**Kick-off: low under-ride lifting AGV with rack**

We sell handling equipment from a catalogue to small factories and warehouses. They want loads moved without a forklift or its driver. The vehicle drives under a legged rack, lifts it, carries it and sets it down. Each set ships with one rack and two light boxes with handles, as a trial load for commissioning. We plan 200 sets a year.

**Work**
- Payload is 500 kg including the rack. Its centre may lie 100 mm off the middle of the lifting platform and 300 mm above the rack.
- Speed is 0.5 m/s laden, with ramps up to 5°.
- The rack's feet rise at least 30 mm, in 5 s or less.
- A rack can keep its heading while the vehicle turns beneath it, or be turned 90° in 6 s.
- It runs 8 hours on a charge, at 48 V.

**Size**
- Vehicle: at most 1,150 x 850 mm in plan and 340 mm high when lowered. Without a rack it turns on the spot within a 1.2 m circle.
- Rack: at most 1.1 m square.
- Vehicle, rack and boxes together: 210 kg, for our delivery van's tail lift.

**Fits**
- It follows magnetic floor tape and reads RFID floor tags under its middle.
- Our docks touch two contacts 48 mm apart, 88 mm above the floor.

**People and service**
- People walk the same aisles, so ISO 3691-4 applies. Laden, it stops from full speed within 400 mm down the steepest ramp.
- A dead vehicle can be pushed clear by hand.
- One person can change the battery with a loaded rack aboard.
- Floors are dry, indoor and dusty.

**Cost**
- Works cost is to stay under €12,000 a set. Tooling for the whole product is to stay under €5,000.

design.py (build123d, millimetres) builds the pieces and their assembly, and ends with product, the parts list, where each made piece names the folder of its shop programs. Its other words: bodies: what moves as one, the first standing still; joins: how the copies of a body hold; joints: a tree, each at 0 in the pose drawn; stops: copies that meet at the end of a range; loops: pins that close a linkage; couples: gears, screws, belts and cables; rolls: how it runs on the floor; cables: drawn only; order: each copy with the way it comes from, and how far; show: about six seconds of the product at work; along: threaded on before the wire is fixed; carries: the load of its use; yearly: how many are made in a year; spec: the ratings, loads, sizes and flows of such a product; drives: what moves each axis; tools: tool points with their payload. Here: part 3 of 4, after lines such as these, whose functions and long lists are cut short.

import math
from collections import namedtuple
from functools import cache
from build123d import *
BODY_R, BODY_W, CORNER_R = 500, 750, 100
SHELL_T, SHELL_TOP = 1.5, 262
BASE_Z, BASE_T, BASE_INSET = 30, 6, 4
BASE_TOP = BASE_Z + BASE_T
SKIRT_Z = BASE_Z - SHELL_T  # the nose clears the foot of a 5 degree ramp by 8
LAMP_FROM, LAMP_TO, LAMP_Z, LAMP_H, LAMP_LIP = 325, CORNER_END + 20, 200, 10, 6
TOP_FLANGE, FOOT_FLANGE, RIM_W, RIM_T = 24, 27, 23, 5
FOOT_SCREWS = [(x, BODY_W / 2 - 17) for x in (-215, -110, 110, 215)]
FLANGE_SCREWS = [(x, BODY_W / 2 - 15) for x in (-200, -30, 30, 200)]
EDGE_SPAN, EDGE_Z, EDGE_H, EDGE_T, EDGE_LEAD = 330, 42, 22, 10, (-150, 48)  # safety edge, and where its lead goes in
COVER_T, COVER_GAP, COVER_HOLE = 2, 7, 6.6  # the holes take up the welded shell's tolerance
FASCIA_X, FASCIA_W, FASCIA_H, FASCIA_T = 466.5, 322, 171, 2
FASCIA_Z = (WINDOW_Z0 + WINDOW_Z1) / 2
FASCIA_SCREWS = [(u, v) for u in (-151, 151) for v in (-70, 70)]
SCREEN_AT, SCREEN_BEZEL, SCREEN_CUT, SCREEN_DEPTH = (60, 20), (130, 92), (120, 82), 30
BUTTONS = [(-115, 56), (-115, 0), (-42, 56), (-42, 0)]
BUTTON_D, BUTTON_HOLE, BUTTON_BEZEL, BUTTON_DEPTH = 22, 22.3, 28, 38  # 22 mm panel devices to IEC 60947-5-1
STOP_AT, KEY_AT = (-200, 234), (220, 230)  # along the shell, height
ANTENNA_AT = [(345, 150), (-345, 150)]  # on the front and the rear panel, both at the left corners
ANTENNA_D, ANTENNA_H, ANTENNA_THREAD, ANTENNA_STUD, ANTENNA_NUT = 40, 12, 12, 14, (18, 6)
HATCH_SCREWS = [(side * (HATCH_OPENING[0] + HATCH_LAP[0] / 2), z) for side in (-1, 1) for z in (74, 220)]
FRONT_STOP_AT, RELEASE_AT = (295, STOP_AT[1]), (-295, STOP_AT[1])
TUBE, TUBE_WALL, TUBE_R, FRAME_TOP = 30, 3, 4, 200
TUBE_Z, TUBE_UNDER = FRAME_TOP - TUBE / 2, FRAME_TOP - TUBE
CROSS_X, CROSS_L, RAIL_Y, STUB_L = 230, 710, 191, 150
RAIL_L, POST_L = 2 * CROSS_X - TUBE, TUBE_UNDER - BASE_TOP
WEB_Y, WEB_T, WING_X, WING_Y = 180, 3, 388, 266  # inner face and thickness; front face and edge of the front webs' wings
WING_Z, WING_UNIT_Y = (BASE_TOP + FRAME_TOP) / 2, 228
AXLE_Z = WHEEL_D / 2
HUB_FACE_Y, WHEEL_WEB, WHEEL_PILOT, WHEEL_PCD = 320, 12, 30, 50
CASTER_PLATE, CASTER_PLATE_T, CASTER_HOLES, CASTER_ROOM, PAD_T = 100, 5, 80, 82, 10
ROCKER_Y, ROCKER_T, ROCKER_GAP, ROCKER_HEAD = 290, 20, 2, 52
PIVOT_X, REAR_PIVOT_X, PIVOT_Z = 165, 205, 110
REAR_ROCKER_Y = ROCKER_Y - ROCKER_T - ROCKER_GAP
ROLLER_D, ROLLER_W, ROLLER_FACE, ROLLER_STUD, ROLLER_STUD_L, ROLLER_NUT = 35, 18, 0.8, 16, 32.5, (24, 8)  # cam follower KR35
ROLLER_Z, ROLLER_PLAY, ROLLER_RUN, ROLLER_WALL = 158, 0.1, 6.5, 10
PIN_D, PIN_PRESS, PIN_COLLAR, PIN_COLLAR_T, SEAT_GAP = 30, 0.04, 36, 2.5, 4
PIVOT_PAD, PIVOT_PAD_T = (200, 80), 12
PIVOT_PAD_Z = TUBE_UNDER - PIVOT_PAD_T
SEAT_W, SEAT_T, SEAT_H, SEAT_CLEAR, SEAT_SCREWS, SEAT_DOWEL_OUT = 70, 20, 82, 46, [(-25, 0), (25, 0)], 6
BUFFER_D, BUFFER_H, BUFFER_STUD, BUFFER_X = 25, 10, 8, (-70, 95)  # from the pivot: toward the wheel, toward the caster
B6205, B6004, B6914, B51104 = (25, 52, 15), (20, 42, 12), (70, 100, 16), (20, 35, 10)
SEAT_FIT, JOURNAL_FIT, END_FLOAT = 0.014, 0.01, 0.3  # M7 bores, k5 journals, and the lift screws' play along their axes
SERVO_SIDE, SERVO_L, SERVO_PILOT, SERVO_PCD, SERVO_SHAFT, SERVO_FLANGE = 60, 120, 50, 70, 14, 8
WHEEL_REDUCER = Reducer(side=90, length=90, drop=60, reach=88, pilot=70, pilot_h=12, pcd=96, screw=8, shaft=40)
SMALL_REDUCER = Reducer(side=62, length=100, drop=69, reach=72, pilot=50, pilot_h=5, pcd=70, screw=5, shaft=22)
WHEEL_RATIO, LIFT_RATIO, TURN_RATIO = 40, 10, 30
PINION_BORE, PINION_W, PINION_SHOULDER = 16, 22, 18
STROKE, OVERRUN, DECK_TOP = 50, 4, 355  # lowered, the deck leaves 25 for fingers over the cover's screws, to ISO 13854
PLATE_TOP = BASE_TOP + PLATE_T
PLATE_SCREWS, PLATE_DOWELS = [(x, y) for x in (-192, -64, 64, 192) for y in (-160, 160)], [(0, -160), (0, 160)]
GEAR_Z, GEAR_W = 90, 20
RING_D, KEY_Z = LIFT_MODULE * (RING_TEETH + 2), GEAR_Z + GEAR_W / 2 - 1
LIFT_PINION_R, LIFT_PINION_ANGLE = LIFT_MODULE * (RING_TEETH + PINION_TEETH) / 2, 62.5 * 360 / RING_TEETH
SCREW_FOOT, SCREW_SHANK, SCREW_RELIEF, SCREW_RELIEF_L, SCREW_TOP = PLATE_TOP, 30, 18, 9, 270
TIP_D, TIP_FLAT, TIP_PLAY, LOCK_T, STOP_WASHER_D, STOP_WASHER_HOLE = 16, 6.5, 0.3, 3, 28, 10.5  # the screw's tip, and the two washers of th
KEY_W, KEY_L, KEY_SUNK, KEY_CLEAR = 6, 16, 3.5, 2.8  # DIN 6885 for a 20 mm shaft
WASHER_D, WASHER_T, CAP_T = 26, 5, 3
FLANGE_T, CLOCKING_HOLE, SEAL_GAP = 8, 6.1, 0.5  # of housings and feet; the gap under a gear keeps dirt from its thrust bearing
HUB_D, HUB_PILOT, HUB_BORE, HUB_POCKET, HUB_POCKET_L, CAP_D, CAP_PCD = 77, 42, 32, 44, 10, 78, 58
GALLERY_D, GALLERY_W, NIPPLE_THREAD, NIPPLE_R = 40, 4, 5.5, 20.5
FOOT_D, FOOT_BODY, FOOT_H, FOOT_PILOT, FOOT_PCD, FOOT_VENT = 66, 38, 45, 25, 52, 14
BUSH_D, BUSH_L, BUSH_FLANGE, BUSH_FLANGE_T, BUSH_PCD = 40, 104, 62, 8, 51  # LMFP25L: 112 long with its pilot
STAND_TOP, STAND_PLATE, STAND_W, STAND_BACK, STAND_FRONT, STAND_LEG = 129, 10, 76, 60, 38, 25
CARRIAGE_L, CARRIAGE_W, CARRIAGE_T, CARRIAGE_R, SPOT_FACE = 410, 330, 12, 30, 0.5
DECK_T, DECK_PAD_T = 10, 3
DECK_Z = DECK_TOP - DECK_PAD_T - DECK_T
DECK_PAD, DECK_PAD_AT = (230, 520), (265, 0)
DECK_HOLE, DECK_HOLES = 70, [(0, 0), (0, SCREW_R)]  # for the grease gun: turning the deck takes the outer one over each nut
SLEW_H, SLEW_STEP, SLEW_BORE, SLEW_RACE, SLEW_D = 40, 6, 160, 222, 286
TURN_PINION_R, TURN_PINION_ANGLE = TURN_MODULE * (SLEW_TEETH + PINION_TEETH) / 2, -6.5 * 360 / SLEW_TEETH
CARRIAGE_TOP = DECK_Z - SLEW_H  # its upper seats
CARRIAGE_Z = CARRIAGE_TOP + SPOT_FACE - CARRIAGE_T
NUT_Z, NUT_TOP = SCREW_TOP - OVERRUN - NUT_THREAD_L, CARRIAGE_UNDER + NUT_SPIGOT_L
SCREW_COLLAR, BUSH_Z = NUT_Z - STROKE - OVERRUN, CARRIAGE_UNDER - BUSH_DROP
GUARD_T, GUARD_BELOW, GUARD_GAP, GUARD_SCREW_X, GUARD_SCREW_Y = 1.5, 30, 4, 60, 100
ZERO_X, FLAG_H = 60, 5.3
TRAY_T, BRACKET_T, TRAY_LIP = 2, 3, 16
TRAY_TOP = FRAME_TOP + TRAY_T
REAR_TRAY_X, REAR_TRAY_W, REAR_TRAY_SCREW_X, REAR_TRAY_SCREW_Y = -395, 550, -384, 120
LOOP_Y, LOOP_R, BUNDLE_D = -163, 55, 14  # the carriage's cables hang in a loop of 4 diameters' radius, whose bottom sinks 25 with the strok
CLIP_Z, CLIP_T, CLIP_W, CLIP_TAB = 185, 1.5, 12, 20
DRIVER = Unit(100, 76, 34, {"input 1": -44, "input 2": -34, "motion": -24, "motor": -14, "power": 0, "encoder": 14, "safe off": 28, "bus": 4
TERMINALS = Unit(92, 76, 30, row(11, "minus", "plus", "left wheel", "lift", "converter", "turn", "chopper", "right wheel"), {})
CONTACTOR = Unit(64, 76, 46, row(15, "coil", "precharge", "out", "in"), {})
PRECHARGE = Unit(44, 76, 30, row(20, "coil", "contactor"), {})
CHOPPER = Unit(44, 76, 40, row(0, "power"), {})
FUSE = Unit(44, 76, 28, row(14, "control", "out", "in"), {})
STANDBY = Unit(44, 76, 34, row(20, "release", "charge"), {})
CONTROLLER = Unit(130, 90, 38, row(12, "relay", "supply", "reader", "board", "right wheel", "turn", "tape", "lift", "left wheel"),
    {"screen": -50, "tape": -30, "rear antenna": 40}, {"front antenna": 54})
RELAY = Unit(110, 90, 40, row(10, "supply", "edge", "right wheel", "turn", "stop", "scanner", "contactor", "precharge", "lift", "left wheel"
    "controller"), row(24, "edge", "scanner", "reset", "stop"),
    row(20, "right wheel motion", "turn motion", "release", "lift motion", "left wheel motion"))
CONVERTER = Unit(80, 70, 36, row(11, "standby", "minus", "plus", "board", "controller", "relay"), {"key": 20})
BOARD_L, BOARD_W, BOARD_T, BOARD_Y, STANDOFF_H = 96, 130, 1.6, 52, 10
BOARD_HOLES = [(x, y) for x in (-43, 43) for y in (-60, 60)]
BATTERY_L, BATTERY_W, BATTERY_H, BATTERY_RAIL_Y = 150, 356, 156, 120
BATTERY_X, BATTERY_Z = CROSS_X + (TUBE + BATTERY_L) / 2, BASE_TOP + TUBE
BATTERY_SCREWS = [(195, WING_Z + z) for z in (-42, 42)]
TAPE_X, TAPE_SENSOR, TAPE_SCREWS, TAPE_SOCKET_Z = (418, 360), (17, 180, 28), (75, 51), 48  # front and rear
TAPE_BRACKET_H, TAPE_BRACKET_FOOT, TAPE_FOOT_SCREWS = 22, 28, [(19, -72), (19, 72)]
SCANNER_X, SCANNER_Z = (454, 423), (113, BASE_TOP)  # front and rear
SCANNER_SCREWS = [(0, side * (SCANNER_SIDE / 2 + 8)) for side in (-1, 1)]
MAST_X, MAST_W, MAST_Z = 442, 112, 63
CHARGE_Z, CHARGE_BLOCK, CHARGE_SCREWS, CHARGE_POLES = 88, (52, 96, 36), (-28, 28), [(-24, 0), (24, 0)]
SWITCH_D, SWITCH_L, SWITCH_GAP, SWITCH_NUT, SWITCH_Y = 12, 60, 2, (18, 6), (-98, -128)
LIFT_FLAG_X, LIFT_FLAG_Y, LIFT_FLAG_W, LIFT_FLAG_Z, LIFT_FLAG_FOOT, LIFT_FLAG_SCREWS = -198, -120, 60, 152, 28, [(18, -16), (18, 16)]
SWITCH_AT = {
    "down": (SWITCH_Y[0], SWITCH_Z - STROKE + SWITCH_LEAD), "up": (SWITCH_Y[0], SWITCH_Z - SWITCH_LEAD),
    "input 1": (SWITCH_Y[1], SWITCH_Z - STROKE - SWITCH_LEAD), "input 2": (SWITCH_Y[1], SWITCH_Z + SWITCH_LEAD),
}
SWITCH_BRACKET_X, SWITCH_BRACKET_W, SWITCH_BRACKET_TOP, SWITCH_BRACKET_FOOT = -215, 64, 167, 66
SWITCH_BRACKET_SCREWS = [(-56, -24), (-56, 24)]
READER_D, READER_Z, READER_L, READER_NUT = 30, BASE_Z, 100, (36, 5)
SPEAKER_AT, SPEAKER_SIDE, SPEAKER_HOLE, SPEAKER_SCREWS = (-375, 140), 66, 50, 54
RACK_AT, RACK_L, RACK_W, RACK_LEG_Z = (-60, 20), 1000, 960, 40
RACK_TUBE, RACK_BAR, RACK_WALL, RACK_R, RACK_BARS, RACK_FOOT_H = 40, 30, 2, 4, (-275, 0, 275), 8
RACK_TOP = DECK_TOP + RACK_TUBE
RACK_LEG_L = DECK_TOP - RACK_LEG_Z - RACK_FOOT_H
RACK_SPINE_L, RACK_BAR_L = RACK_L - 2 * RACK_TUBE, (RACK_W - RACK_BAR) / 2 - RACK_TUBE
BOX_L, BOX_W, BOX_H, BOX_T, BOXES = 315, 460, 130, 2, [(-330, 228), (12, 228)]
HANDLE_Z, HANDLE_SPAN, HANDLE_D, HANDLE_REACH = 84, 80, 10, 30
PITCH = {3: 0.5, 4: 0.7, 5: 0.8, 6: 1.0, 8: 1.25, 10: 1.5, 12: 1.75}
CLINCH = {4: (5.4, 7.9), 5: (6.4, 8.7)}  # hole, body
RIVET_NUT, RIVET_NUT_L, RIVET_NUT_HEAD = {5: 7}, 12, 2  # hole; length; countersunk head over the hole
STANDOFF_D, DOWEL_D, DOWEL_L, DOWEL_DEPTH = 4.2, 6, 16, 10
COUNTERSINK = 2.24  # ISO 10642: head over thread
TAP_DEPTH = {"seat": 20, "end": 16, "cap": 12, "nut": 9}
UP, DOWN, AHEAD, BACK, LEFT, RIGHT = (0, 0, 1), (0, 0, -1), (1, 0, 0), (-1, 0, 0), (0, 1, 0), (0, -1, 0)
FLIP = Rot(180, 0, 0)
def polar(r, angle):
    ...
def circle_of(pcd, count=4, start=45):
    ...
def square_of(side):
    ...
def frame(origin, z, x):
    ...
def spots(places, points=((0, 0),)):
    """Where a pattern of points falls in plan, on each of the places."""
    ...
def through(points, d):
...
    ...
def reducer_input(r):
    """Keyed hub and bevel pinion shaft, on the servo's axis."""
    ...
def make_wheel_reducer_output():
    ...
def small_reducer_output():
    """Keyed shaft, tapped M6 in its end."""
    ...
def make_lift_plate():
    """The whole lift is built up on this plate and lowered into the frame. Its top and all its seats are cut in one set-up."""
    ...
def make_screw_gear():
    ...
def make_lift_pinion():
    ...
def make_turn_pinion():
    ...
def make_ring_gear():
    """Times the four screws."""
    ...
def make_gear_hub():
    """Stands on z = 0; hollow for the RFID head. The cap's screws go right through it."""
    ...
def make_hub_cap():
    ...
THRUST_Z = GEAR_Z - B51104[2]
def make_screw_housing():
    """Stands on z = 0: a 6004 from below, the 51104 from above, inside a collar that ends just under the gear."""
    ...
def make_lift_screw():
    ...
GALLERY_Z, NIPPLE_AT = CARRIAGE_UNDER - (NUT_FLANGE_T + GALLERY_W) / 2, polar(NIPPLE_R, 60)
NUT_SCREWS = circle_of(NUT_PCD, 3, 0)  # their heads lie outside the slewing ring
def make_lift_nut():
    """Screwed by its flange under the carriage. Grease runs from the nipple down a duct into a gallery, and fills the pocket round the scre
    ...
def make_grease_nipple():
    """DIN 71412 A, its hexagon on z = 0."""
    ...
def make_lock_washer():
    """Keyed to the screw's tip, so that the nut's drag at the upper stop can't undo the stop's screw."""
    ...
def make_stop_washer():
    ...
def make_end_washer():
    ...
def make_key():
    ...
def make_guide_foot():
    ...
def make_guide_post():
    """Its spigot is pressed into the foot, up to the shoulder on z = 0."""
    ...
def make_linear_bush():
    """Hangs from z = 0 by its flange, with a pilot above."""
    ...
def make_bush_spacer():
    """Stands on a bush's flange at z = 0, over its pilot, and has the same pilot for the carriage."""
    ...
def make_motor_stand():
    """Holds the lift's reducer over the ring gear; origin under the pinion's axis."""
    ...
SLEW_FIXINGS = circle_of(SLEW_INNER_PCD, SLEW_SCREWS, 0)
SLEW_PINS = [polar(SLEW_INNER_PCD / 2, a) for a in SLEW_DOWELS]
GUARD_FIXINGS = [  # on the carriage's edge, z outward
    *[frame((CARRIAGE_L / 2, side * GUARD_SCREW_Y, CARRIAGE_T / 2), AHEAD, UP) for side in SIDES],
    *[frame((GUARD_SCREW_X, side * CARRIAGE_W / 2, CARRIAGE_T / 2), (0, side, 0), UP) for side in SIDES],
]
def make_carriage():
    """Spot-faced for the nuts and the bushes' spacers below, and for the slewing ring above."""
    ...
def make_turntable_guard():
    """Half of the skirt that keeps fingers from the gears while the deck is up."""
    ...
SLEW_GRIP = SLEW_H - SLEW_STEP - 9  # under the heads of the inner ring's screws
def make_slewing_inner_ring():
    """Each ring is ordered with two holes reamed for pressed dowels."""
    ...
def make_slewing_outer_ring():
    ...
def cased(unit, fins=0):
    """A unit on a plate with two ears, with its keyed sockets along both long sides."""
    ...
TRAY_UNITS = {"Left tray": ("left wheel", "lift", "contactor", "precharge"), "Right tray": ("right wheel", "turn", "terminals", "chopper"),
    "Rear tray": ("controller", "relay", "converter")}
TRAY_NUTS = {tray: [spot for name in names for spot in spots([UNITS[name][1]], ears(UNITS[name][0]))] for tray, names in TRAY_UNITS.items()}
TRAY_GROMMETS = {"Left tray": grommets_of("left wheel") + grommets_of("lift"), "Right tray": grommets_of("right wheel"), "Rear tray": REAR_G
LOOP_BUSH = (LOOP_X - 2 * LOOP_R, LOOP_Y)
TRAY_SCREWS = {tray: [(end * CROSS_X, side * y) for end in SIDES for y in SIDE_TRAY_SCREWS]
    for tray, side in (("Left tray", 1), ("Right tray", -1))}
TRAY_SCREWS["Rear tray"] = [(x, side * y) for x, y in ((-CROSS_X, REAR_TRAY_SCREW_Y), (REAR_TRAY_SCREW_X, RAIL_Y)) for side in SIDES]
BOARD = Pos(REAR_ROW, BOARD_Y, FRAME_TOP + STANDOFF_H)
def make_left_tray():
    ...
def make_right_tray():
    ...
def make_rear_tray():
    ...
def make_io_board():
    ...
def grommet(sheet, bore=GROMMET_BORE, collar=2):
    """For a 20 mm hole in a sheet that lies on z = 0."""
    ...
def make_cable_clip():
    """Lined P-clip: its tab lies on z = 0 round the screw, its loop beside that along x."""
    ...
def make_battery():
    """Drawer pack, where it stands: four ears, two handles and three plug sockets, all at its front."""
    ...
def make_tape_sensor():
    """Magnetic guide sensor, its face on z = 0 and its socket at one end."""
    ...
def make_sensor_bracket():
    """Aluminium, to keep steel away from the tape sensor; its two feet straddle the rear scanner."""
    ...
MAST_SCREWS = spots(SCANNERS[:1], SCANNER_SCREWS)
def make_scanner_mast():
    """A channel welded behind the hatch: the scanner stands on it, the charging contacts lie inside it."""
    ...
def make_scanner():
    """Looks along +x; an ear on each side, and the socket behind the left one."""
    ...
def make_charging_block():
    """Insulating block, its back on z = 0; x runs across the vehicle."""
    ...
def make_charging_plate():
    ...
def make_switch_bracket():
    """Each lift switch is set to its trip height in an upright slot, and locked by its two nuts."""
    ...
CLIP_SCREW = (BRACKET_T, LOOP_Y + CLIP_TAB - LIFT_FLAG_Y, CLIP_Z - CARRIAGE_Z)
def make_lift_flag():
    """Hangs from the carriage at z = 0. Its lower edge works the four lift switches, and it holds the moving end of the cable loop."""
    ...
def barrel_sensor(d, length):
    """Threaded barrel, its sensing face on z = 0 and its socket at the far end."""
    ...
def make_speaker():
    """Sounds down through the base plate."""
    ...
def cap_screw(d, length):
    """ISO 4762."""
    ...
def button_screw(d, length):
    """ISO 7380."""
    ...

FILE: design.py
def countersunk_screw(d, length):
    """ISO 10642."""
    head = COUNTERSINK * d / 2
    with BuildPart() as screw:
        round_step(d, -length, 0)
        chamfer(screw.edges().group_by(Axis.Z)[0], 0.1 * d)
        Cone(d / 2, head, head - d / 2, align=(Align.CENTER, Align.CENTER, Align.MAX))
        with BuildSketch():
            RegularPolygon(0.31 * d, 6, major_radius=False)
        extrude(amount=-0.4 * d, mode=Mode.SUBTRACT)
    return screw.part


def hexagon_bolt(d, length, flats, head):
    """ISO 4017."""
    with BuildPart() as bolt:
        round_step(d, -length, 0)
        with BuildSketch():
            RegularPolygon(flats / 2, 6, major_radius=False)
        extrude(amount=head)
    return bolt.part


@cache
def thin_nut(d, flats, high):
    with BuildPart() as nut:
        with BuildSketch():
            RegularPolygon(flats / 2, 6, major_radius=False)
        extrude(amount=high)
        through([(0, 0)], d)
    return nut.part


@cache
def clinch_nut(d):
    hole, body = CLINCH[d]
    with BuildPart() as nut:
        round_step(body, 0, 2)
        round_step(hole, -0.9, 0)
        through([(0, 0)], d)
    return nut.part


@cache
def rivet_nut(d):
    """Countersunk head, flush with z = 0."""
    body = RIVET_NUT[d]
    with BuildPart() as nut:
        round_step(body, -RIVET_NUT_L, 0)
        Cone(body / 2, (body + RIVET_NUT_HEAD) / 2, RIVET_NUT_HEAD / 2, align=(Align.CENTER, Align.CENTER, Align.MAX))
        through([(0, 0)], d)
    return nut.part


@cache
def dowel():
    with BuildPart() as pin:
        round_step(DOWEL_D, 0, DOWEL_L)
        chamfer(pin.edges().filter_by(GeomType.CIRCLE), 0.6)
    return pin.part


@cache
def sleeve(bore, outside, high, eased=None):
    """A plain ring on z = 0; the edges at the diameter 'eased' are broken."""
    with BuildPart() as ring:
        round_step(outside, 0, high)
        through([(0, 0)], bore)
        if eased:
            chamfer(rims(ring, (eased, 0), (eased, high)), 0.5)
    return ring.part


def inner_ring(size):
    bore, outside, width = size
    return sleeve(bore, bore + 0.32 * (outside - bore), width, bore)


def outer_ring(size):
    """With the balls and seals."""
    bore, outside, width = size
    return sleeve(bore + 0.32 * (outside - bore) + 0.1, outside, width, outside)


def thrust_washer():
    """Housing washer of the 51104, with the ball cage on it."""
    bore, outside, high = B51104
    with BuildPart() as washer:
        add(sleeve(bore + 1, outside, 3, outside))
        add(Pos(0, 0, 3) * sleeve(bore + 2, outside - 2, high - 6))
    return washer.part


# ======================================================================== Where every copy stands, and on which body
PLACES = {}


def mount(body, name, *places):
    PLACES.setdefault(name, []).extend((body, place) for place in places)


def pattern(place, points, z=0, turned=Pos()):
    return [place * Pos(x, y, z) * turned for x, y in points]


def from_below(points):
    """Screw heads under the base plate."""
    return pattern(Pos(), points, BASE_Z, FLIP)


HERE, ALONG_Y, UPRIGHT = Pos(), Rot(0, 0, 90), Rot(0, 90, 0)
SIDE_NAMES = ("left", "right")
PIVOT_BODIES = ("left rocker", "right rocker", "left rear rocker", "right rear rocker")
CASTER_NAMES = ("front left", "front right", "rear left", "rear right")

# ---- Frame
mount("chassis", "Base plate", Pos(0, 0, BASE_Z))
POSTS = [(end * CROSS_X, side * RAIL_Y) for end in SIDES for side in SIDES]
mount("chassis", "Frame post", *pattern(HERE, POSTS, BASE_TOP + POST_L / 2, UPRIGHT))
mount("chassis", "Front cross tube", Pos(CROSS_X, 0, TUBE_Z) * ALONG_Y)
mount("chassis", "Rear cross tube", Pos(-CROSS_X, 0, TUBE_Z) * ALONG_Y)
mount("chassis", "Frame rail", *[Pos(0, side * RAIL_Y, TUBE_Z) for side in SIDES])
mount("chassis", "Frame stub", *[Pos(STUB_X, side * RAIL_Y, TUBE_Z) for side in SIDES])
mount("chassis", "Battery rail", *[Pos(BATTERY_X, side * BATTERY_RAIL_Y, BASE_TOP + TUBE / 2) for side in SIDES])
LEFT_WEB, RIGHT_WEB = (frame((0, y, BASE_TOP), RIGHT, AHEAD) for y in (WEB_Y + WEB_T, -WEB_Y))
mount("chassis", "Left web", LEFT_WEB)
mount("chassis", "Right web", RIGHT_WEB)
mount("chassis", "Rear web", *[web * Pos(STUB_X, 0) for web in (LEFT_WEB, RIGHT_WEB)])
mount("chassis", "Front web", *[Pos(0, 0, WING_Z) * turned for turned in (HERE, FLIP)])
mount("chassis", "Web grommet", *pattern(LEFT_WEB, [(x, z - BASE_TOP) for x, z in WEB_GROMMETS]))
RIVETED = [  # each tube, and where its M5 rivet nuts lie in plan
    ("Front cross tube-1", [(CROSS_X, y) for y in FRONT_TUBE_HOLES]), ("Rear cross tube-1", [(-CROSS_X, y) for y in REAR_TUBE_HOLES]),
    *[(f"Frame stub-{k}", [(REAR_TRAY_SCREW_X, side * RAIL_Y)]) for k, side in enumerate(SIDES, 1)],
]
mount("chassis", "Tray rivet nut", *pattern(HERE, [point for _, points in RIVETED for point in points], FRAME_TOP))

# ---- Rockers and casters
for side, name in zip(SIDES, SIDE_NAMES):
    for piece, body, y in (("Rocker", f"{name} rocker", ROCKER_Y), ("Rear rocker", f"{name} rear rocker", REAR_ROCKER_Y)):
        mount(body, piece, frame((0, side * y + ROCKER_T / 2, AXLE_Z), RIGHT, AHEAD))
    roller = frame((0, side * (REAR_ROCKER_Y + ROCKER_T / 2), ROLLER_Z), (0, side, 0), AHEAD)
    mount(f"{name} rear rocker", "Link roller", roller)
    mount(f"{name} rear rocker", "Roller nut", roller * Pos(0, 0, -ROCKER_T) * FLIP)

for pivot, pad, body in zip(PIVOTS, PIVOT_PADS, PIVOT_BODIES):
    mount(body, "Pivot pin", pivot * frame((0, 0, PIVOT_Z), LEFT, AHEAD))
    for end in ENDS:
        race = pivot * end * frame((0, ROCKER_T / 2 + SEAT_GAP, PIVOT_Z), LEFT, AHEAD)
        mount(body, "Pivot bearing inner", race)
        mount("chassis", "Pivot bearing outer", race)
    mount("chassis", "Pivot pad", pad)
    mount("chassis", "Bearing seat", *[pivot * seat * Pos(0, 0, PIVOT_PAD_Z) * Rot(0, 180, 0) for seat in PAD_SEATS])
    mount("chassis", "Seat screw", *pattern(pad, PAD_SCREWS, PIVOT_PAD_T))
    mount("chassis", "Seat dowel", *pattern(pad, PAD_DOWELS, -SEAT_DOWEL_OUT))
    mount("chassis", "Buffer", *pattern(pad, PAD_BUFFERS, 0, FLIP))
for caster, name, body in zip(CASTERS, CASTER_NAMES, PIVOT_BODIES):
    mount(body, "Caster pad", caster)
    mount(body, "Caster plate", caster)
    mount(body, "Caster screw", *pattern(caster, square_of(CASTER_HOLES), -CASTER_PLATE_T, FLIP))
    mount(f"{name} swivel", "Caster fork", caster)
    for piece in ("Caster hub", "Caster tyre"):
        mount(f"{name} caster", piece, caster * frame(CASTER_AXLE, LEFT, AHEAD))

# ---- The four drives: left wheel, right wheel, lift, turntable
Drive = namedtuple("Drive", "name kind size place socket_turn carrier output ratio")
WHEEL_FLANGES = [frame((0, side * (ROCKER_Y - ROCKER_T / 2), AXLE_Z), (0, side, 0), BACK) for side in SIDES]
DRIVES = [
    *[Drive(f"{name} wheel", "Wheel", WHEEL_REDUCER, flange, -90 * side, f"{name} rocker", f"{name} wheel", WHEEL_RATIO)
        for flange, side, name in zip(WHEEL_FLANGES, SIDES, SIDE_NAMES)],
    Drive("lift", "Lift", SMALL_REDUCER, frame((*LIFT_PINION, STAND_TOP), DOWN, BACK), -90, "chassis", "lift pinion", LIFT_RATIO),
    Drive("turn", "Turn", SMALL_REDUCER, frame((*TURN_PINION, CARRIAGE_Z), UP, AHEAD), 90, "carriage", "turn pinion", TURN_RATIO),
]
SERVOS = [drive.place * motor_face(drive.size) * Rot(0, 0, drive.socket_turn) for drive in DRIVES]
for drive, servo, plate in zip(DRIVES, SERVOS, (ROCKER_T, ROCKER_T, STAND_PLATE, CARRIAGE_T)):
    mount(drive.carrier, f"{drive.kind} reducer case", drive.place)
    mount(drive.carrier, "Wheel reducer screw" if drive.kind == "Wheel" else "Small reducer screw",
        *pattern(drive.place, circle_of(drive.size.pcd), plate))
    mount(drive.carrier, "Servo stator", servo)
    mount(drive.carrier, "Servo screw", *pattern(servo, circle_of(SERVO_PCD), -SERVO_FLANGE, FLIP))
    mount(f"{drive.name} rotor", "Servo rotor", servo)
    mount(f"{drive.name} rotor", f"{drive.kind} reducer input", servo)
for drive in DRIVES[:2]:
    hub = drive.place * Pos(0, 0, HUB_FACE_Y - ROCKER_Y + ROCKER_T / 2)
    mount(drive.output, "Wheel reducer output", drive.place)
    mount(drive.output, "Wheel core", hub)
    mount(drive.output, "Wheel tyre", hub)
    mount(drive.output, "Wheel screw", *pattern(hub, circle_of(WHEEL_PCD, 6, 0), WHEEL_WEB))
for drive, angle in zip(DRIVES[2:], (LIFT_PINION_ANGLE, TURN_PINION_ANGLE)):
    shaft = frame(drive.place.position, Plane(drive.place).z_dir, (*polar(1, angle), 0))
    mount(drive.output, f"{drive.kind} reducer output", shaft)
    mount(drive.output, f"{drive.kind} pinion", shaft * Pos(0, 0, PINION_SHOULDER))
    mount(drive.output, "End washer", shaft * Pos(0, 0, PINION_SHOULDER + PINION_W))
    mount(drive.output, "End screw", shaft * Pos(0, 0, PINION_SHOULDER + PINION_W + WASHER_T))

# ---- Lift
CAP_Z = GEAR_Z + B6914[2]
mount("chassis", "Lift plate", Pos(0, 0, BASE_TOP))
mount("chassis", "Base dowel", *pattern(HERE, PLATE_DOWELS, BASE_Z))
mount("chassis", "Plate screw", *pattern(HERE, PLATE_SCREWS, PLATE_TOP))
mount("chassis", "Plate dowel", *pattern(HERE, PLATE_PINS, PLATE_TOP - DOWEL_DEPTH + 1))
mount("chassis", "Gear hub", Pos(0, 0, PLATE_TOP))
mount("chassis", "Hub bearing inner", Pos(0, 0, GEAR_Z))
mount("ring gear", "Hub bearing outer", Pos(0, 0, GEAR_Z))
mount("ring gear", "Ring gear", Pos(0, 0, GEAR_Z))
mount("chassis", "Hub cap", Pos(0, 0, CAP_Z))
mount("chassis", "Cap screw", *pattern(HERE, circle_of(CAP_PCD), CAP_Z + CAP_T))
for k, screw in enumerate(SCREWS, 1):
    body = f"screw {k}"
    mount("chassis", "Screw housing", screw * Pos(0, 0, PLATE_TOP))
    mount("chassis", "Screw bearing outer", screw * Pos(0, 0, SCREW_FOOT + END_FLOAT))
    mount("chassis", "Thrust bearing cage", screw * Pos(0, 0, THRUST_Z))
    mount(body, "Screw bearing inner", screw * Pos(0, 0, SCREW_FOOT + END_FLOAT))
    mount(body, "Thrust bearing washer", screw * Pos(0, 0, GEAR_Z - 3))
    mount(body, "Lift screw", screw)
    mount(body, "Key", screw * frame((B6004[0] / 2 - KEY_SUNK, 0, KEY_Z), AHEAD, UP))
    mount(body, "Screw gear", screw * Pos(0, 0, GEAR_Z))
    mount(body, "End washer", screw * Pos(0, 0, SCREW_FOOT) * FLIP)
    mount(body, "End screw", screw * Pos(0, 0, SCREW_FOOT - WASHER_T) * FLIP)
    mount(body, "Lock washer", screw * Pos(0, 0, SCREW_TOP))
    mount(body, "Stop washer", screw * Pos(0, 0, SCREW_TOP + LOCK_T))
    mount(body, "Stop screw", screw * Pos(0, 0, SCREW_TOP + LOCK_T + WASHER_T))
    mount("carriage", "Lift nut", screw)
    mount("carriage", "Grease nipple", screw * Pos(*NIPPLE_AT, NUT_TOP))
    mount("carriage", "Nut screw", *pattern(screw, NUT_SCREWS, CARRIAGE_Z + CARRIAGE_T))
for guide in GUIDES:
    mount("chassis", "Guide foot", guide * Pos(0, 0, PLATE_TOP))
    mount("chassis", "Guide post", guide * Pos(0, 0, PLATE_TOP + FOOT_H))
    mount("carriage", "Bush spacer", guide * Pos(0, 0, BUSH_Z))
    mount("carriage", "Linear bush", guide * Pos(0, 0, BUSH_Z))
    mount("carriage", "Bush screw", *pattern(guide, circle_of(BUSH_PCD), BUSH_Z - BUSH_FLANGE_T, FLIP))
mount("chassis", "Housing screw", *pattern(HERE, PLATE_TAPPED[6], PLATE_TOP + FLANGE_T))
mount("chassis", "Motor stand", STAND)
mount("chassis", "Stand screw", *pattern(HERE, PLATE_TAPPED[8], STAND_TOP))
mount("carriage", "Carriage", Pos(0, 0, CARRIAGE_Z))

# ---- Turntable and deck
for end in ENDS:
    mount("carriage", "Turntable guard", end * Pos(0, 0, CARRIAGE_Z))
    mount("carriage", "Guard screw", *[end * Pos(0, 0, CARRIAGE_Z) * fixing * Pos(0, 0, GUARD_T) for fixing in GUARD_FIXINGS])
mount("carriage", "Slewing inner ring", Pos(0, 0, CARRIAGE_TOP))
mount("carriage", "Slewing ring screw", *pattern(HERE, SLEW_FIXINGS, CARRIAGE_TOP + SLEW_GRIP))
mount("carriage", "Slewing ring dowel", *pattern(HERE, SLEW_PINS, CARRIAGE_TOP + DOWEL_DEPTH - 1 - DOWEL_L))
mount("deck", "Slewing outer ring", Pos(0, 0, CARRIAGE_TOP))
mount("deck", "Slewing ring dowel", *pattern(HERE, DECK_DOWELS, DECK_Z - DOWEL_DEPTH + 1))
mount("deck", "Deck", Pos(0, 0, DECK_Z))
mount("deck", "Deck screw", *pattern(HERE, DECK_SCREWS, DECK_Z + DECK_T))
mount("deck", "Deck pad", *[end * Pos(*DECK_PAD_AT, DECK_Z + DECK_T) for end in ENDS])
mount("deck", "Deck plug", *pattern(HERE, DECK_HOLES, DECK_Z + DECK_T))
mount("deck", "Zero flag", Pos(ZERO_X, 0, DECK_Z) * FLIP)

# ---- Sensors
SWITCHES = {name: frame((LIFT_FLAG_X - SWITCH_GAP, y, z), AHEAD, LEFT) for name, (y, z) in SWITCH_AT.items()}
ZERO_SWITCH = Pos(ZERO_X, 0, DECK_Z - FLAG_H - SWITCH_GAP)
mount("chassis", "Proximity switch", *SWITCHES.values())
mount("chassis", "Switch nut", *[frame((x, y, z), way, LEFT) for x, way in ((SWITCH_BRACKET_X, AHEAD), (SWITCH_BRACKET_X - BRACKET_T, BACK))
    for y, z in SWITCH_AT.values()])
mount("carriage", "Proximity switch", ZERO_SWITCH)
mount("carriage", "Switch nut", Pos(ZERO_X, 0, CARRIAGE_TOP), Pos(ZERO_X, 0, CARRIAGE_Z) * FLIP)
mount("chassis", "Switch bracket", SWITCH_BRACKET)
mount("chassis", "Bracket screw", *pattern(SWITCH_BRACKET, SWITCH_BRACKET_SCREWS, BRACKET_T))
CLIP = LIFT_FLAG * frame(CLIP_SCREW, AHEAD, RIGHT)
mount("carriage", "Lift flag", LIFT_FLAG)
mount("carriage", "Flag screw", *pattern(LIFT_FLAG, LIFT_FLAG_SCREWS, -BRACKET_T, FLIP))
mount("carriage", "Cable clip", CLIP)
mount("carriage", "Clip screw", CLIP * Pos(0, 0, 2 * CLIP_T))
mount("chassis", "RFID head", Pos(0, 0, READER_Z) * FLIP)
mount("chassis", "RFID nut", Pos(0, 0, CAP_Z + CAP_T), Pos(0, 0, CAP_Z) * FLIP)
for sensor, bracket in zip(TAPE_SENSORS, TAPE_BRACKETS):
    across = [(side * TAPE_SCREWS[0], TAPE_SCREWS[1]) for side in SIDES]
    mount("chassis", "Tape sensor", sensor * Pos(0, 0, BASE_Z))
    mount("chassis", "Sensor bracket", bracket)
    mount("chassis", "Sensor clinch nut", *pattern(sensor * Plane.YZ.location, across, TAPE_SENSOR[0] / 2 + TRAY_T))
    mount("chassis", "Sensor screw", *pattern(sensor * Plane.YZ.location, across, -TAPE_SENSOR[0] / 2, FLIP))
    mount("chassis", "Foot screw", *pattern(bracket, TAPE_FOOT_SCREWS, TRAY_T))
for scanner in SCANNERS:
    mount("chassis", "Laser scanner", scanner)
    mount("chassis", "Scanner screw", *pattern(scanner, SCANNER_SCREWS, BRACKET_T))
CHARGER = frame((MAST_X, 0, CHARGE_Z), AHEAD, LEFT)
mount("chassis", "Scanner mast", HERE)
mount("chassis", "Bracket clinch nut", *pattern(HERE, MAST_SCREWS, SCANNER_Z[0] - BRACKET_T, FLIP))
mount("chassis", "Charging block", CHARGER)
mount("chassis", "Charging plate", *pattern(CHARGER, CHARGE_POLES, CHARGE_BLOCK[0]))
mount("chassis", "Mast screw", *pattern(CHARGER, [(y, 0) for y in CHARGE_SCREWS], -BRACKET_T, FLIP))
mount("chassis", "Speaker", Pos(*SPEAKER_AT, BASE_TOP))
mount("chassis", "Speaker screw", *pattern(Pos(*SPEAKER_AT), square_of(SPEAKER_SCREWS), BASE_TOP + 3))

# ---- Battery, trays and what they carry
mount("chassis", "Battery", HERE)
mount("chassis", "Retainer screw", *pattern(Plane.YZ.location, [(side * y, z) for side in SIDES for y, z in BATTERY_SCREWS], WING_X + BRACKET_T))
mount("chassis", "Wing screw", *pattern(Plane.YZ.location, [(side * y, z) for side in SIDES for y, z in WING_SCREWS], WING_X + TRAY_T))
mount("chassis", "Loop bush", Pos(*LOOP_BUSH, FRAME_TOP))
for tray in TRAY_UNITS:
    mount("chassis", tray, Pos(0, 0, FRAME_TOP))
    mount("chassis", "Tray clinch nut", *pattern(HERE, TRAY_NUTS[tray], FRAME_TOP, FLIP))
    mount("chassis", "Unit screw", *pattern(HERE, TRAY_NUTS[tray], TRAY_TOP + TRAY_T))
    mount("chassis", "Grommet", *pattern(HERE, TRAY_GROMMETS[tray], FRAME_TOP))
    mount("chassis", "Tray screw", *pattern(HERE, TRAY_SCREWS[tray], TRAY_TOP))
mount("chassis", "Servo driver", *[UNITS[drive.name][1] for drive in DRIVES])
for name, unit in (("Main contactor", "contactor"), ("Main fuse", "fuse"), ("Terminal block", "terminals"), ("Controller", "controller"),
    ("Safety relay", "relay"), ("Converter", "converter"), ("Precharge relay", "precharge"), ("Brake chopper", "chopper"),
    ("Standby battery", "standby")):
    mount("chassis", name, UNITS[unit][1])
mount("chassis", "IO board", BOARD)
mount("chassis", "Standoff", *pattern(BOARD, BOARD_HOLES, -STANDOFF_H))
mount("chassis", "Board screw", *pattern(BOARD, BOARD_HOLES, BOARD_T))

# ---- Shell
BUTTON_NUT = (27, 5)  # across flats, height
NUT_SEAT, ANTENNA_SEAT = (SHELL_T + round((flats / math.sqrt(3)) ** 2 / (2 * BODY_R), 2)  # a nut's corners meet the curved sheet first
    for flats, _ in (BUTTON_NUT, ANTENNA_NUT))
FASCIA = frame((-FASCIA_X, 0, FASCIA_Z), BACK, RIGHT)
STOPS = [end * on_shell(*at).location for end, at in zip(ENDS, (FRONT_STOP_AT, STOP_AT))]
KEY, RELEASE = ENDS[1] * on_shell(*KEY_AT).location, on_shell(*RELEASE_AT).location
ANTENNAS = [end * on_shell(*at).location for end, at in zip(ENDS, ANTENNA_AT)]
HATCH_FIXINGS = [on_shell(*point).location for point in HATCH_SCREWS]
LAMPS = [end * Pos(0, 0, LAMP_Z) * turned for end in ENDS for turned in (HERE, FLIP)]
mount("chassis", "Front panel", ENDS[0])
mount("chassis", "Rear panel", ENDS[1])
mount("chassis", "Hatch", HERE)
mount("chassis", "Hatch clinch nut", *[place * Pos(0, 0, -SHELL_T) * FLIP for place in HATCH_FIXINGS])
mount("chassis", "Hatch screw", *[place * Pos(0, 0, SHELL_T) for place in HATCH_FIXINGS])
for end in ENDS:
    mount("chassis", "Side panel", end)
    mount("chassis", "Flange clinch nut", *pattern(end, [(x, -y) for x, y in FLANGE_SCREWS], SHELL_TOP - SHELL_T, FLIP))
    mount("chassis", "Side screw", *pattern(end, [(x, -y) for x, y in FOOT_SCREWS], SKIRT_Z, FLIP))
    mount("chassis", "Top rim", end * Pos(0, 0, SHELL_TOP - RIM_T))
    mount("chassis", "Foot rim", end * Pos(0, 0, BASE_TOP))
    mount("chassis", "Rim screw", *from_below(spots([end], FOOT_RIM_HOLES)))
    mount("chassis", "Safety edge", end * Pos(0, 0, EDGE_Z) * Rot(0, 0, -math.degrees(EDGE_SPAN / BODY_R)))
mount("chassis", "Corner lamp", *LAMPS)
mount("chassis", "Stop button", *STOPS)
mount("chassis", "Key switch", KEY)
mount("chassis", "Release switch", RELEASE)
mount("chassis", "Button nut", *[place * Pos(0, 0, -NUT_SEAT) * FLIP for place in (*STOPS, KEY, RELEASE)], *pattern(FASCIA, BUTTONS, 0, FLIP))
mount("chassis", "Antenna", *ANTENNAS)
mount("chassis", "Antenna nut", *[place * Pos(0, 0, -ANTENNA_SEAT) * FLIP for place in ANTENNAS])
mount("chassis", "Fascia frame", FASCIA)
mount("chassis", "Fascia", FASCIA)
mount("chassis", "Fascia clinch nut", *pattern(FASCIA, FASCIA_SCREWS, -SHELL_T, FLIP))
mount("chassis", "Fascia screw", *pattern(FASCIA, FASCIA_SCREWS, FASCIA_T))
mount("chassis", "Touch screen", FASCIA * Pos(*SCREEN_AT, FASCIA_T))
for name, point in zip(("Start button", "Start button", "Reset button", "Mode button"), BUTTONS):
    mount("chassis", name, FASCIA * Pos(*point, FASCIA_T))
mount("chassis", "Top cover", *[end * Pos(0, 0, SHELL_TOP) for end in ENDS])
mount("chassis", "Cover screw", *pattern(HERE, COVER_SCREWS, SHELL_TOP + COVER_T))

# ---- Rack and boxes
RACK = Pos(*RACK_AT, DECK_TOP + RACK_TUBE / 2)
LEGS = [(x * (RACK_L - RACK_TUBE) / 2, y * (RACK_W - RACK_TUBE) / 2) for x in SIDES for y in SIDES]
mount("rack", "Rack side rail", *[RACK * end * Pos(0, (RACK_TUBE - RACK_W) / 2) for end in ENDS])
mount("rack", "Rack end rail", *[RACK * ALONG_Y * end * Pos(0, (RACK_TUBE - RACK_L) / 2) for end in ENDS])
mount("rack", "Rack spine", RACK)
mount("rack", "Rack cross bar", *pattern(RACK, [(x, side * (RACK_BAR + RACK_BAR_L) / 2) for x in RACK_BARS for side in SIDES], 0, ALONG_Y))
mount("rack", "Rack leg", *pattern(Pos(*RACK_AT), LEGS, DECK_TOP - RACK_LEG_L / 2, UPRIGHT))
mount("rack", "Rack foot", *pattern(Pos(*RACK_AT), LEGS, RACK_LEG_Z))
for box in pattern(Pos(*RACK_AT), BOXES, RACK_TOP):
    mount("rack", "Tread box", box)
    for end in ENDS:
        handle = box * end * frame((0, -BOX_W / 2, HANDLE_Z), RIGHT, AHEAD)
        mount("rack", "Handle", handle)
        mount("rack", "Handle screw", *pattern(handle, [(side * HANDLE_SPAN / 2, 0) for side in SIDES], -BOX_T, FLIP))


def placed(name, piece):
    return [place * piece for _, place in PLACES[name]]


if __name__ == "__main__":
    assembly = Compound(children=[
        *placed("Base plate", make_base_plate()),  # Base plate
        *placed("Frame post", make_frame_post()),  # Frame post
        *placed("Front cross tube", make_front_cross_tube()),  # Front cross tube
        *placed("Rear cross tube", make_rear_cross_tube()),  # Rear cross tube
        *placed("Frame rail", make_frame_rail()),  # Frame rail
        *placed("Frame stub", make_frame_stub()),  # Frame stub
        *placed("Battery rail", make_battery_rail()),  # Battery rail
        *placed("Pivot pad", make_pivot_pad()),  # Pivot pad
        *placed("Left web", make_left_web()),  # Left web
        *placed("Right web", make_right_web()),  # Right web
        *placed("Front web", make_front_web()),  # Front web
        *placed("Rear web", make_rear_web()),  # Rear web
        *placed("Rocker", make_rocker()),  # Rocker
        *placed("Rear rocker", make_rear_rocker()),  # Rear rocker
        *placed("Link roller", make_link_roller()),  # Link roller
        *placed("Roller nut", thin_nut(ROLLER_STUD, *ROLLER_NUT)),  # Roller nut
        *placed("Caster pad", make_caster_pad()),  # Caster pad
        *placed("Tray rivet nut", rivet_nut(5)),  # Tray rivet nut
        *placed("Web grommet", grommet(WEB_T)),  # Web grommet
        *placed("Buffer", make_buffer()),  # Buffer
        *placed("Pivot pin", make_pivot_pin()),  # Pivot pin
        *placed("Bearing seat", make_bearing_seat()),  # Bearing seat
        *placed("Pivot bearing inner", inner_ring(B6205)),  # Pivot bearing inner
        *placed("Pivot bearing outer", outer_ring(B6205)),  # Pivot bearing outer
        *placed("Seat screw", cap_screw(10, 25)),  # Seat screw
        *placed("Seat dowel", dowel()),  # Seat dowel
        *placed("Base dowel", dowel()),  # Base dowel
        *placed("Caster plate", make_caster_plate()),  # Caster plate
        *placed("Caster fork", make_caster_fork()),  # Caster fork
        *placed("Caster hub", make_caster_hub()),  # Caster hub
        *placed("Caster tyre", make_caster_tyre()),  # Caster tyre
        *placed("Caster screw", cap_screw(8, 14)),  # Caster screw
        *placed("Servo stator", make_servo_stator()),  # Servo stator
        *placed("Servo rotor", make_servo_rotor()),  # Servo rotor
        *placed("Servo screw", cap_screw(5, 16)),  # Servo screw
        *placed("Wheel reducer case", reducer_case(WHEEL_REDUCER)),  # Wheel reducer case
        *placed("Wheel reducer input", reducer_input(WHEEL_REDUCER)),  # Wheel reducer input
        *placed("Wheel reducer output", make_wheel_reducer_output()),  # Wheel reducer output
        *placed("Wheel reducer screw", cap_screw(8, 35)),  # Wheel reducer screw
        *placed("Wheel core", make_wheel_core()),  # Wheel core
        *placed("Wheel tyre", make_wheel_tyre()),  # Wheel tyre
        *placed("Wheel screw", cap_screw(8, 25)),  # Wheel screw
        *placed("Lift reducer case", reducer_case(SMALL_REDUCER)),  # Lift reducer case
        *placed("Lift reducer input", reducer_input(SMALL_REDUCER)),  # Lift reducer input
        *placed("Lift reducer output", small_reducer_output()),  # Lift reducer output
        *placed("Lift pinion", make_lift_pinion()),  # Lift pinion
        *placed("Turn reducer case", reducer_case(SMALL_REDUCER)),  # Turn reducer case
        *placed("Turn reducer input", reducer_input(SMALL_REDUCER)),  # Turn reducer input
        *placed("Turn reducer output", small_reducer_output()),  # Turn reducer output
        *placed("Turn pinion", make_turn_pinion()),  # Turn pinion
        *placed("Small reducer screw", button_screw(5, 20)),  # Small reducer screw
        *placed("End washer", make_end_washer()),  # End washer
        *placed("End screw", button_screw(6, 16)),  # End screw
        *placed("Lift plate", make_lift_plate()),  # Lift plate
        *placed("Plate screw", cap_screw(6, 25)),  # Plate screw
        *placed("Plate dowel", dowel()),  # Plate dowel
        *placed("Gear hub", make_gear_hub()),  # Gear hub
        *placed("Hub bearing inner", inner_ring(B6914)),  # Hub bearing inner
        *placed("Hub bearing outer", outer_ring(B6914)),  # Hub bearing outer
        *placed("Ring gear", make_ring_gear()),  # Ring gear
        *placed("Hub cap", make_hub_cap()),  # Hub cap
        *placed("Cap screw", cap_screw(5, 65)),  # Cap screw
        *placed("Screw housing", make_screw_housing()),  # Screw housing
        *placed("Screw bearing inner", inner_ring(B6004)),  # Screw bearing inner
        *placed("Screw bearing outer", outer_ring(B6004)),  # Screw bearing outer
        *placed("Thrust bearing cage", thrust_washer()),  # Thrust bearing cage
        *placed("Thrust bearing washer", sleeve(*B51104[:2], 3, B51104[0])),  # Thrust bearing washer
        *placed("Lift screw", make_lift_screw()),  # Lift screw
        *placed("Key", make_key()),  # Key
        *placed("Screw gear", make_screw_gear()),  # Screw gear
        *placed("Lift nut", make_lift_nut()),  # Lift nut
        *placed("Grease nipple", make_grease_nipple()),  # Grease nipple
        *placed("Nut screw", cap_screw(5, 20)),  # Nut screw
        *placed("Lock washer", make_lock_washer()),  # Lock washer
        *placed("Stop washer", make_stop_washer()),  # Stop washer
        *placed("Stop screw", button_screw(10, 20)),  # Stop screw
        *placed("Guide foot", make_guide_foot()),  # Guide foot
        *placed("Guide post", make_guide_post()),  # Guide post
        *placed("Linear bush", make_linear_bush()),  # Linear bush
        *placed("Bush spacer", make_bush_spacer()),  # Bush spacer
        *placed("Bush screw", cap_screw(5, 40)),  # Bush screw
        *placed("Housing screw", cap_screw(6, 20)),  # Housing screw
        *placed("Motor stand", make_motor_stand()),  # Motor stand
        *placed("Stand screw", cap_screw(8, 90)),  # Stand screw
        *placed("Carriage", make_carriage()),  # Carriage
        *placed("Turntable guard", make_turntable_guard()),  # Turntable guard
        *placed("Guard screw", button_screw(4, 10)),  # Guard screw
        *placed("Slewing inner ring", make_slewing_inner_ring()),  # Slewing inner ring
        *placed("Slewing outer ring", make_slewing_outer_ring()),  # Slewing outer ring
        *placed("Slewing ring screw", cap_screw(8, 35)),  # Slewing ring screw
        *placed("Slewing ring dowel", dowel()),  # Slewing ring dowel
        *placed("Deck", make_deck()),  # Deck

        *placed("Deck screw", countersunk_screw(8, 25)),  # Deck screw
        *placed("Deck pad", make_deck_pad()),  # Deck pad
        *placed("Deck plug", make_deck_plug()),  # Deck plug
        *placed("Zero flag", hexagon_bolt(8, 8, 13, FLAG_H)),  # Zero flag
        *placed("Proximity switch", barrel_sensor(SWITCH_D, SWITCH_L)),  # Proximity switch
        *placed("Switch nut", thin_nut(SWITCH_D, *SWITCH_NUT)),  # Switch nut
        *placed("Switch bracket", make_switch_bracket()),  # Switch bracket
        *placed("Bracket clinch nut", clinch_nut(4)),  # Bracket clinch nut
        *placed("Bracket screw", button_screw(5, 10)),  # Bracket screw
        *placed("Lift flag", make_lift_flag()),  # Lift flag
        *placed("Flag screw", button_screw(5, 10)),  # Flag screw
        *placed("Cable clip", make_cable_clip()),  # Cable clip
        *placed("Clip screw", button_screw(5, 8)),  # Clip screw
        *placed("RFID head", barrel_sensor(READER_D, READER_L)),  # RFID head
        *placed("RFID nut", thin_nut(READER_D, *READER_NUT)),  # RFID nut
        *placed("Tape sensor", make_tape_sensor()),  # Tape sensor
        *placed("Sensor bracket", make_sensor_bracket()),  # Sensor bracket
        *placed("Sensor clinch nut", clinch_nut(4)),  # Sensor clinch nut
        *placed("Sensor screw", button_screw(4, 25)),  # Sensor screw
        *placed("Foot screw", button_screw(5, 10)),  # Foot screw
        *placed("Scanner mast", make_scanner_mast()),  # Scanner mast
        *placed("Laser scanner", make_scanner()),  # Laser scanner
        *placed("Scanner screw", button_screw(4, 8)),  # Scanner screw
        *placed("Charging block", make_charging_block()),  # Charging block
        *placed("Charging plate", make_charging_plate()),  # Charging plate
        *placed("Mast screw", cap_screw(4, 10)),  # Mast screw
        *placed("Speaker", make_speaker()),  # Speaker
        *placed("Speaker screw", button_screw(4, 10)),  # Speaker screw
        *placed("Battery", make_battery()),  # Battery
        *placed("Retainer screw", button_screw(5, 10)),  # Retainer screw
        *placed("Wing screw", button_screw(4, 8)),  # Wing screw
        *placed("Standby battery", cased(STANDBY)),  # Standby battery
        *placed("Left tray", make_left_tray()),  # Left tray
        *placed("Right tray", make_right_tray()),  # Right tray
        *placed("Rear tray", make_rear_tray()),  # Rear tray
        *placed("Tray clinch nut", clinch_nut(4)),  # Tray clinch nut
        *placed("Unit screw", button_screw(4, 8)),  # Unit screw
        *placed("Grommet", grommet(TRAY_T)),  # Grommet
        *placed("Loop bush", grommet(TRAY_T, BUNDLE_D, 6)),  # Loop bush
        *placed("Tray screw", button_screw(5, 16)),  # Tray screw
        *placed("Servo driver", cased(DRIVER, fins=9)),  # Servo driver
        *placed("Main contactor", cased(CONTACTOR)),  # Main contactor
        *placed("Precharge relay", cased(PRECHARGE)),  # Precharge relay
        *placed("Brake chopper", cased(CHOPPER, fins=4)),  # Brake chopper
        *placed("Main fuse", cased(FUSE)),  # Main fuse
        *placed("Terminal block", cased(TERMINALS)),  # Terminal block
        *placed("Controller", cased(CONTROLLER, fins=12)),  # Controller
        *placed("Safety relay", cased(RELAY)),  # Safety relay
        *placed("Converter", cased(CONVERTER, fins=8)),  # Converter
        *placed("IO board", make_io_board()),  # IO board
        *placed("Standoff", sleeve(3, STANDOFF_D, STANDOFF_H)),  # Standoff
        *placed("Board screw", button_screw(3, 6)),  # Board screw
        *placed("Front panel", make_front_panel()),  # Front panel
        *placed("Rear panel", make_rear_panel()),  # Rear panel
        *placed("Hatch", make_hatch()),  # Hatch
        *placed("Hatch clinch nut", clinch_nut(5)),  # Hatch clinch nut
        *placed("Hatch screw", button_screw(5, 8)),  # Hatch screw
        *placed("Side panel", make_side_panel()),  # Side panel
        *placed("Fascia frame", make_fascia_frame()),  # Fascia frame
        *placed("Top rim", make_top_rim()),  # Top rim
        *placed("Foot rim", make_foot_rim()),  # Foot rim
        *placed("Flange clinch nut", clinch_nut(5)),  # Flange clinch nut
        *placed("Side screw", button_screw(5, 10)),  # Side screw
        *placed("Rim screw", button_screw(5, 12)),  # Rim screw
        *placed("Safety edge", make_safety_edge()),  # Safety edge
        *placed("Corner lamp", make_lamp()),  # Corner lamp
        *placed("Stop button", make_stop_button()),  # Stop button
        *placed("Key switch", make_key_switch()),  # Key switch
        *placed("Release switch", make_release_switch()),  # Release switch
        *placed("Start button", make_push_button()),  # Start button
        *placed("Reset button", make_push_button()),  # Reset button
        *placed("Mode button", make_push_button()),  # Mode button
        *placed("Button nut", thin_nut(BUTTON_D, *BUTTON_NUT)),  # Button nut
        *placed("Antenna", make_antenna()),  # Antenna
        *placed("Antenna nut", thin_nut(ANTENNA_THREAD, *ANTENNA_NUT)),  # Antenna nut
        *placed("Fascia", make_fascia()),  # Fascia
        *placed("Fascia clinch nut", clinch_nut(4)),  # Fascia clinch nut
        *placed("Fascia screw", button_screw(4, 8)),  # Fascia screw
        *placed("Touch screen", make_screen()),  # Touch screen
        *placed("Top cover", make_top_cover()),  # Top cover
        *placed("Cover screw", button_screw(5, 8)),  # Cover screw
        *placed("Rack side rail", make_rack_side_rail()),  # Rack side rail
        *placed("Rack end rail", make_rack_end_rail()),  # Rack end rail
        *placed("Rack spine", make_rack_spine()),  # Rack spine
        *placed("Rack cross bar", make_rack_cross_bar()),  # Rack cross bar
        *placed("Rack leg", make_rack_leg()),  # Rack leg
        *placed("Rack foot", make_rack_foot()),  # Rack foot
        *placed("Tread box", make_tread_box()),  # Tread box
        *placed("Handle", make_handle()),  # Handle
        *placed("Handle screw", button_screw(5, 10)),  # Handle screw
    ])


# ======================================================================== The product
def made(folder, material, finish):
    return {"folder": folder, "material": material, "finish": finish}


def bought(name, finish, grams, material=None, threads=None):
    return {"bought": name, "finish": finish,
        "grams": grams} | ({"material": material} if material else {}) | ({"threads": threads} if threads else {})


def thread(d, start, end, pitch=None, male=False):
    return {"male": male, "d": d, "pitch": pitch or PITCH[d], "from": list(start), "to": list(end)}


def reducer_threads(r):
    flange = [thread(r.screw, (x, y, 0), (x, y, -2 * r.screw - 3)) for x, y in circle_of(r.pcd)]
    return flange + [thread(5, (-r.reach, y, z - r.drop), (11 - r.reach, y, z - r.drop)) for y, z in circle_of(SERVO_PCD)]


def panel_unit(name, finish):
    return bought(name, finish, 45, threads=[thread(BUTTON_D, (0, 0, 0), (0, 0, -14), 1, True)])


S235, S355, DC01, AL5052, GEAR_STEEL = "mild steel S235", "structural steel S355", "steel DC01", "aluminium 5052-H32", "case-hardening steel 16MnCr5"
WHITE, BLACK, GREY, BLACKENED = "#e4e7e2 paint", "#1d1e1e paint", "dark grey paint", "blackened steel"
SERVO = "servo motor 48 V 400 W 3000 rpm, 1.27 N m, with spring brake and batteryless multi-turn absolute safety encoder, PL d"
WHEEL_GEARBOX = f"right-angle planetary wheel reducer {WHEEL_RATIO}:1, flange output, 3 kN radial"
LIFT_GEARBOX, TURN_GEARBOX = (f"right-angle planetary reducer {ratio}:1, 60 frame" for ratio in (LIFT_RATIO, TURN_RATIO))
WHEEL, CASTER = "drive wheel 180 x 50, polyurethane on iron", "swivel castor 75 x 44, polyurethane, 300 kg"
SLEWING_RING = "four-point slewing ring bearing, sealed, 120 outer teeth of module 2.5"
CHARGER_UNIT = "charging contact block 48 V 30 A"
FLANGE_FACE, SHAFT_END = HUB_FACE_Y - ROCKER_Y + ROCKER_T / 2, PINION_SHOULDER + PINION_W - 0.3

PIECES = {
    # The whole lift stands on the base plate's strips between its window and the wheel wells
    "Base plate": made("base_plate", "structural steel S500MC", GREY),
    "Frame post": made("frame_post", S235, GREY),
    # The pivots bend and twist the cross tubes' ends: 165 MPa in a laden stop
    "Front cross tube": made("front_cross_tube", S355, GREY),
    "Rear cross tube": made("rear_cross_tube", S355, GREY),
    "Frame rail": made("frame_rail", S235, GREY),
    "Frame stub": made("frame_stub", S235, GREY),
    "Battery rail": made("battery_rail", S235, GREY),
    "Pivot pad": made("pivot_pad", S235, GREY),
    "Left web": made("left_web", S235, GREY),
    "Right web": made("right_web", S235, GREY),
    "Front web": made("front_web", S235, GREY),
    "Rear web": made("rear_web", S235, GREY),
    "Rocker": made("rocker", S235, GREY),
    "Rear rocker": made("rear_rocker", S235, GREY),
    "Link roller": bought("sealed cam follower KR35, M16 x 1.5", "steel", 170,
        threads=[thread(ROLLER_STUD, (0, 0, 17 - ROLLER_STUD_L), (0, 0, -ROLLER_STUD_L), 1.5, True)]),
    "Roller nut": {"bought": "ISO4035 M16x1.5"},
    "Caster pad": made("caster_pad", S235, GREY),
    "Tray rivet nut": bought("countersunk blind rivet nut M5", "zinc steel", 2, threads=[thread(5, (0, 0, -4), (0, 0, -RIVET_NUT_L))]),
    "Web grommet": bought("rubber grommet for a 20 mm hole in 3 mm sheet", "black rubber", 2, "rubber"),
    "Buffer": bought("polyurethane rubber buffer 25 x 10 on an M6 stud", "black rubber", 11, "TPU",
        [thread(6, (0, 0, 0), (0, 0, -BUFFER_STUD), male=True)]),
    "Pivot pin": made("pivot_pin", "alloy steel 42CrMo4", BLACKENED),
    "Bearing seat": made("bearing_seat", S235, BLACKENED),
    "Pivot bearing inner": {"bought": "BEARING 6205"},
    "Pivot bearing outer": {"bought": "BEARING 6205"},
    "Seat screw": {"bought": "ISO4762 M10x25"},
    "Seat dowel": {"bought": "ISO2338 6x16"},
    "Base dowel": {"bought": "ISO2338 6x16"},
    "Caster plate": bought(CASTER, "zinc steel", 480),
    "Caster fork": bought(CASTER, "blackened steel", 560),
    "Caster hub": bought(CASTER, "black plastic", 170),
    "Caster tyre": bought(CASTER, "#b4552a plastic", 140, "polyurethane"),
    "Caster screw": {"bought": "ISO4762 M8x14"},
    "Servo stator": bought(SERVO, "black paint", 1500),
    "Servo rotor": bought(SERVO, "steel", 350),
    "Servo screw": {"bought": "ISO4762 M5x16"},
    "Wheel reducer case": bought(WHEEL_GEARBOX, "aluminium", 2700, threads=reducer_threads(WHEEL_REDUCER)),
    "Wheel reducer input": bought(WHEEL_GEARBOX, "steel", 220),
    "Wheel reducer output": bought(WHEEL_GEARBOX, "steel", 1500,
        threads=[thread(8, (x, y, FLANGE_FACE), (x, y, FLANGE_FACE - 16)) for x, y in circle_of(WHEEL_PCD, 6, 0)]),
    "Wheel reducer screw": {"bought": "ISO4762 M8x35"},
    "Wheel core": bought(WHEEL, "dark grey paint", 2300, "cast iron"),
    "Wheel tyre": bought(WHEEL, "#3a3a3a plastic", 460, "polyurethane"),
    "Wheel screw": {"bought": "ISO4762 M8x25"},
    "Lift reducer case": bought(LIFT_GEARBOX, "aluminium", 1250, threads=reducer_threads(SMALL_REDUCER)),
    "Lift reducer input": bought(LIFT_GEARBOX, "steel", 190),
    "Lift reducer output": bought(LIFT_GEARBOX, "steel", 380, threads=[thread(6, (0, 0, SHAFT_END), (0, 0, SHAFT_END - TAP_DEPTH["end"]))]),
    "Lift pinion": made("lift_pinion", GEAR_STEEL, "steel"),
    "Turn reducer case": bought(TURN_GEARBOX, "aluminium", 1250, threads=reducer_threads(SMALL_REDUCER)),
    "Turn reducer input": bought(TURN_GEARBOX, "steel", 190),
    "Turn reducer output": bought(TURN_GEARBOX, "steel", 380, threads=[thread(6, (0, 0, SHAFT_END), (0, 0, SHAFT_END - TAP_DEPTH["end"]))]),
    "Turn pinion": made("turn_pinion", GEAR_STEEL, "steel"),
    "Small reducer screw": {"bought": "ISO7380 M5x20"},
    "End washer": made("end_washer", S235, "zinc steel"),
    "End screw": {"bought": "ISO7380 M6x16"},
    "Lift plate": made("lift_plate", "aluminium 6061-T6", "aluminium"),
    "Plate screw": {"bought": "ISO4762 M6x25"},
    "Plate dowel": {"bought": "ISO2338 6x16"},
    "Gear hub": made("gear_hub", "steel C45", BLACKENED),
    "Hub bearing inner": bought("ball bearing 6914-2RS, 70 x 100 x 16", "steel", 130),
    "Hub bearing outer": bought("ball bearing 6914-2RS, 70 x 100 x 16", "steel", 220),
    "Ring gear": made("ring_gear", "alloy steel 42CrMo4", "steel"),
    "Hub cap": made("hub_cap", S235, "zinc steel"),
    "Cap screw": {"bought": "ISO4762 M5x65"},
    "Screw housing": made("screw_housing", "steel C45", BLACKENED),
    "Screw bearing inner": {"bought": "BEARING 6004"},
    "Screw bearing outer": {"bought": "BEARING 6004"},
    "Thrust bearing cage": bought("thrust ball bearing 51104, 20 x 35 x 10", "steel", 25),
    "Thrust bearing washer": bought("thrust ball bearing 51104, 20 x 35 x 10", "steel", 15),
    "Lift screw": made("lift_screw", "steel C45", "steel"),
    "Key": bought("parallel key DIN 6885 A 6 x 6 x 16", "steel", 4),
    "Screw gear": made("screw_gear", GEAR_STEEL, "steel"),
    "Lift nut": made("lift_nut", "phosphor bronze", "bronze"),
    "Grease nipple": bought("grease nipple DIN 71412 A M6", "zinc steel", 3, threads=[thread(6, (0, 0, 0), (0, 0, -NIPPLE_THREAD), male=True)]),
    "Nut screw": {"bought": "ISO4762 M5x20"},
    "Lock washer": made("lock_washer", S355, "zinc steel"),
    "Stop washer": made("stop_washer", S355, "zinc steel"),
    "Stop screw": {"bought": "ISO7380 M10x20"},
    "Guide foot": made("guide_foot", "steel C45", BLACKENED),
    "Guide post": made("guide_post", "hardened shaft steel", "steel"),
    "Linear bush": bought("flanged linear ball bush LMFP25L", "steel", 720),
    "Bush spacer": made("bush_spacer", "aluminium 6061-T6", "aluminium"),
    "Bush screw": {"bought": "ISO4762 M5x40"},
    "Housing screw": {"bought": "ISO4762 M6x20"},
    "Motor stand": made("motor_stand", "aluminium 6061-T6", "aluminium"),
    "Stand screw": {"bought": "ISO4762 M8x90"},
    "Carriage": made("carriage", S235, BLACK),
    "Turntable guard": made("turntable_guard", DC01, BLACK),
    "Guard screw": {"bought": "ISO7380 M4x10", "finish": "blackened steel"},
    "Slewing inner ring": bought(SLEWING_RING, "steel", 4900),
    "Slewing outer ring": bought(SLEWING_RING, "steel", 7400,
        threads=[thread(8, (x, y, SLEW_H), (x, y, SLEW_H - 20)) for x, y in DECK_SCREWS]),
    "Slewing ring screw": {"bought": "ISO4762 M8x35"},
    "Slewing ring dowel": {"bought": "ISO2338 6x16"},
    "Deck": made("deck", "aluminium 6061-T6", BLACK),
    "Deck screw": {"bought": "ISO10642 M8x25", "finish": "zinc steel"},
    "Deck pad": made("deck_pad", "rubber NBR", "black rubber"),
    "Deck plug": bought("snap-in blanking plug for a 70 mm hole in 10 mm plate", "black plastic", 11, "LDPE"),
    "Zero flag": {"bought": "ISO4017 M8x8"},
    "Proximity switch": bought("inductive proximity sensor M12, 4 mm range, 24 V PNP", "nickel", 30,
        threads=[thread(SWITCH_D, (0, 0, 0), (0, 0, 6 - SWITCH_L), 1, True)]),
    "Switch nut": {"bought": "ISO4035 M12x1"},
    "Switch bracket": made("switch_bracket", S235, "zinc steel"),
    "Bracket clinch nut": {"bought": "CLINCH M4"},
    "Bracket screw": {"bought": "ISO7380 M5x10"},
    "Lift flag": made("lift_flag", S235, "zinc steel"),
    "Flag screw": {"bought": "ISO7380 M5x10"},
    "Cable clip": bought("lined P-clip for a 14 mm bundle", "zinc steel", 8),
    "Clip screw": {"bought": "ISO7380 M5x8"},
    "RFID head": bought("RFID read head M30, 24 V 1 W", "nickel", 110,
        threads=[thread(READER_D, (0, 0, 0), (0, 0, 6 - READER_L), 1.5, True)]),
    "RFID nut": bought("sensor nut M30 x 1.5", "nickel", 16, threads=[thread(READER_D, (0, 0, 0), (0, 0, READER_NUT[1]), 1.5)]),
    "Tape sensor": bought("magnetic guide sensor, 16 points, 24 V 2 W", "black plastic", 220),
    "Sensor bracket": made("sensor_bracket", AL5052, "aluminium"),
    "Sensor clinch nut": {"bought": "CLINCH M4"},
    "Sensor screw": {"bought": "ISO7380 M4x25"},
    "Foot screw": {"bought": "ISO7380 M5x10"},
    "Scanner mast": made("scanner_mast", S235, WHITE),
    "Laser scanner": bought("safety laser scanner 270 deg, PL d, 8 switched field sets, two OSSD outputs, 24 V 4 W", "black plastic", 670),
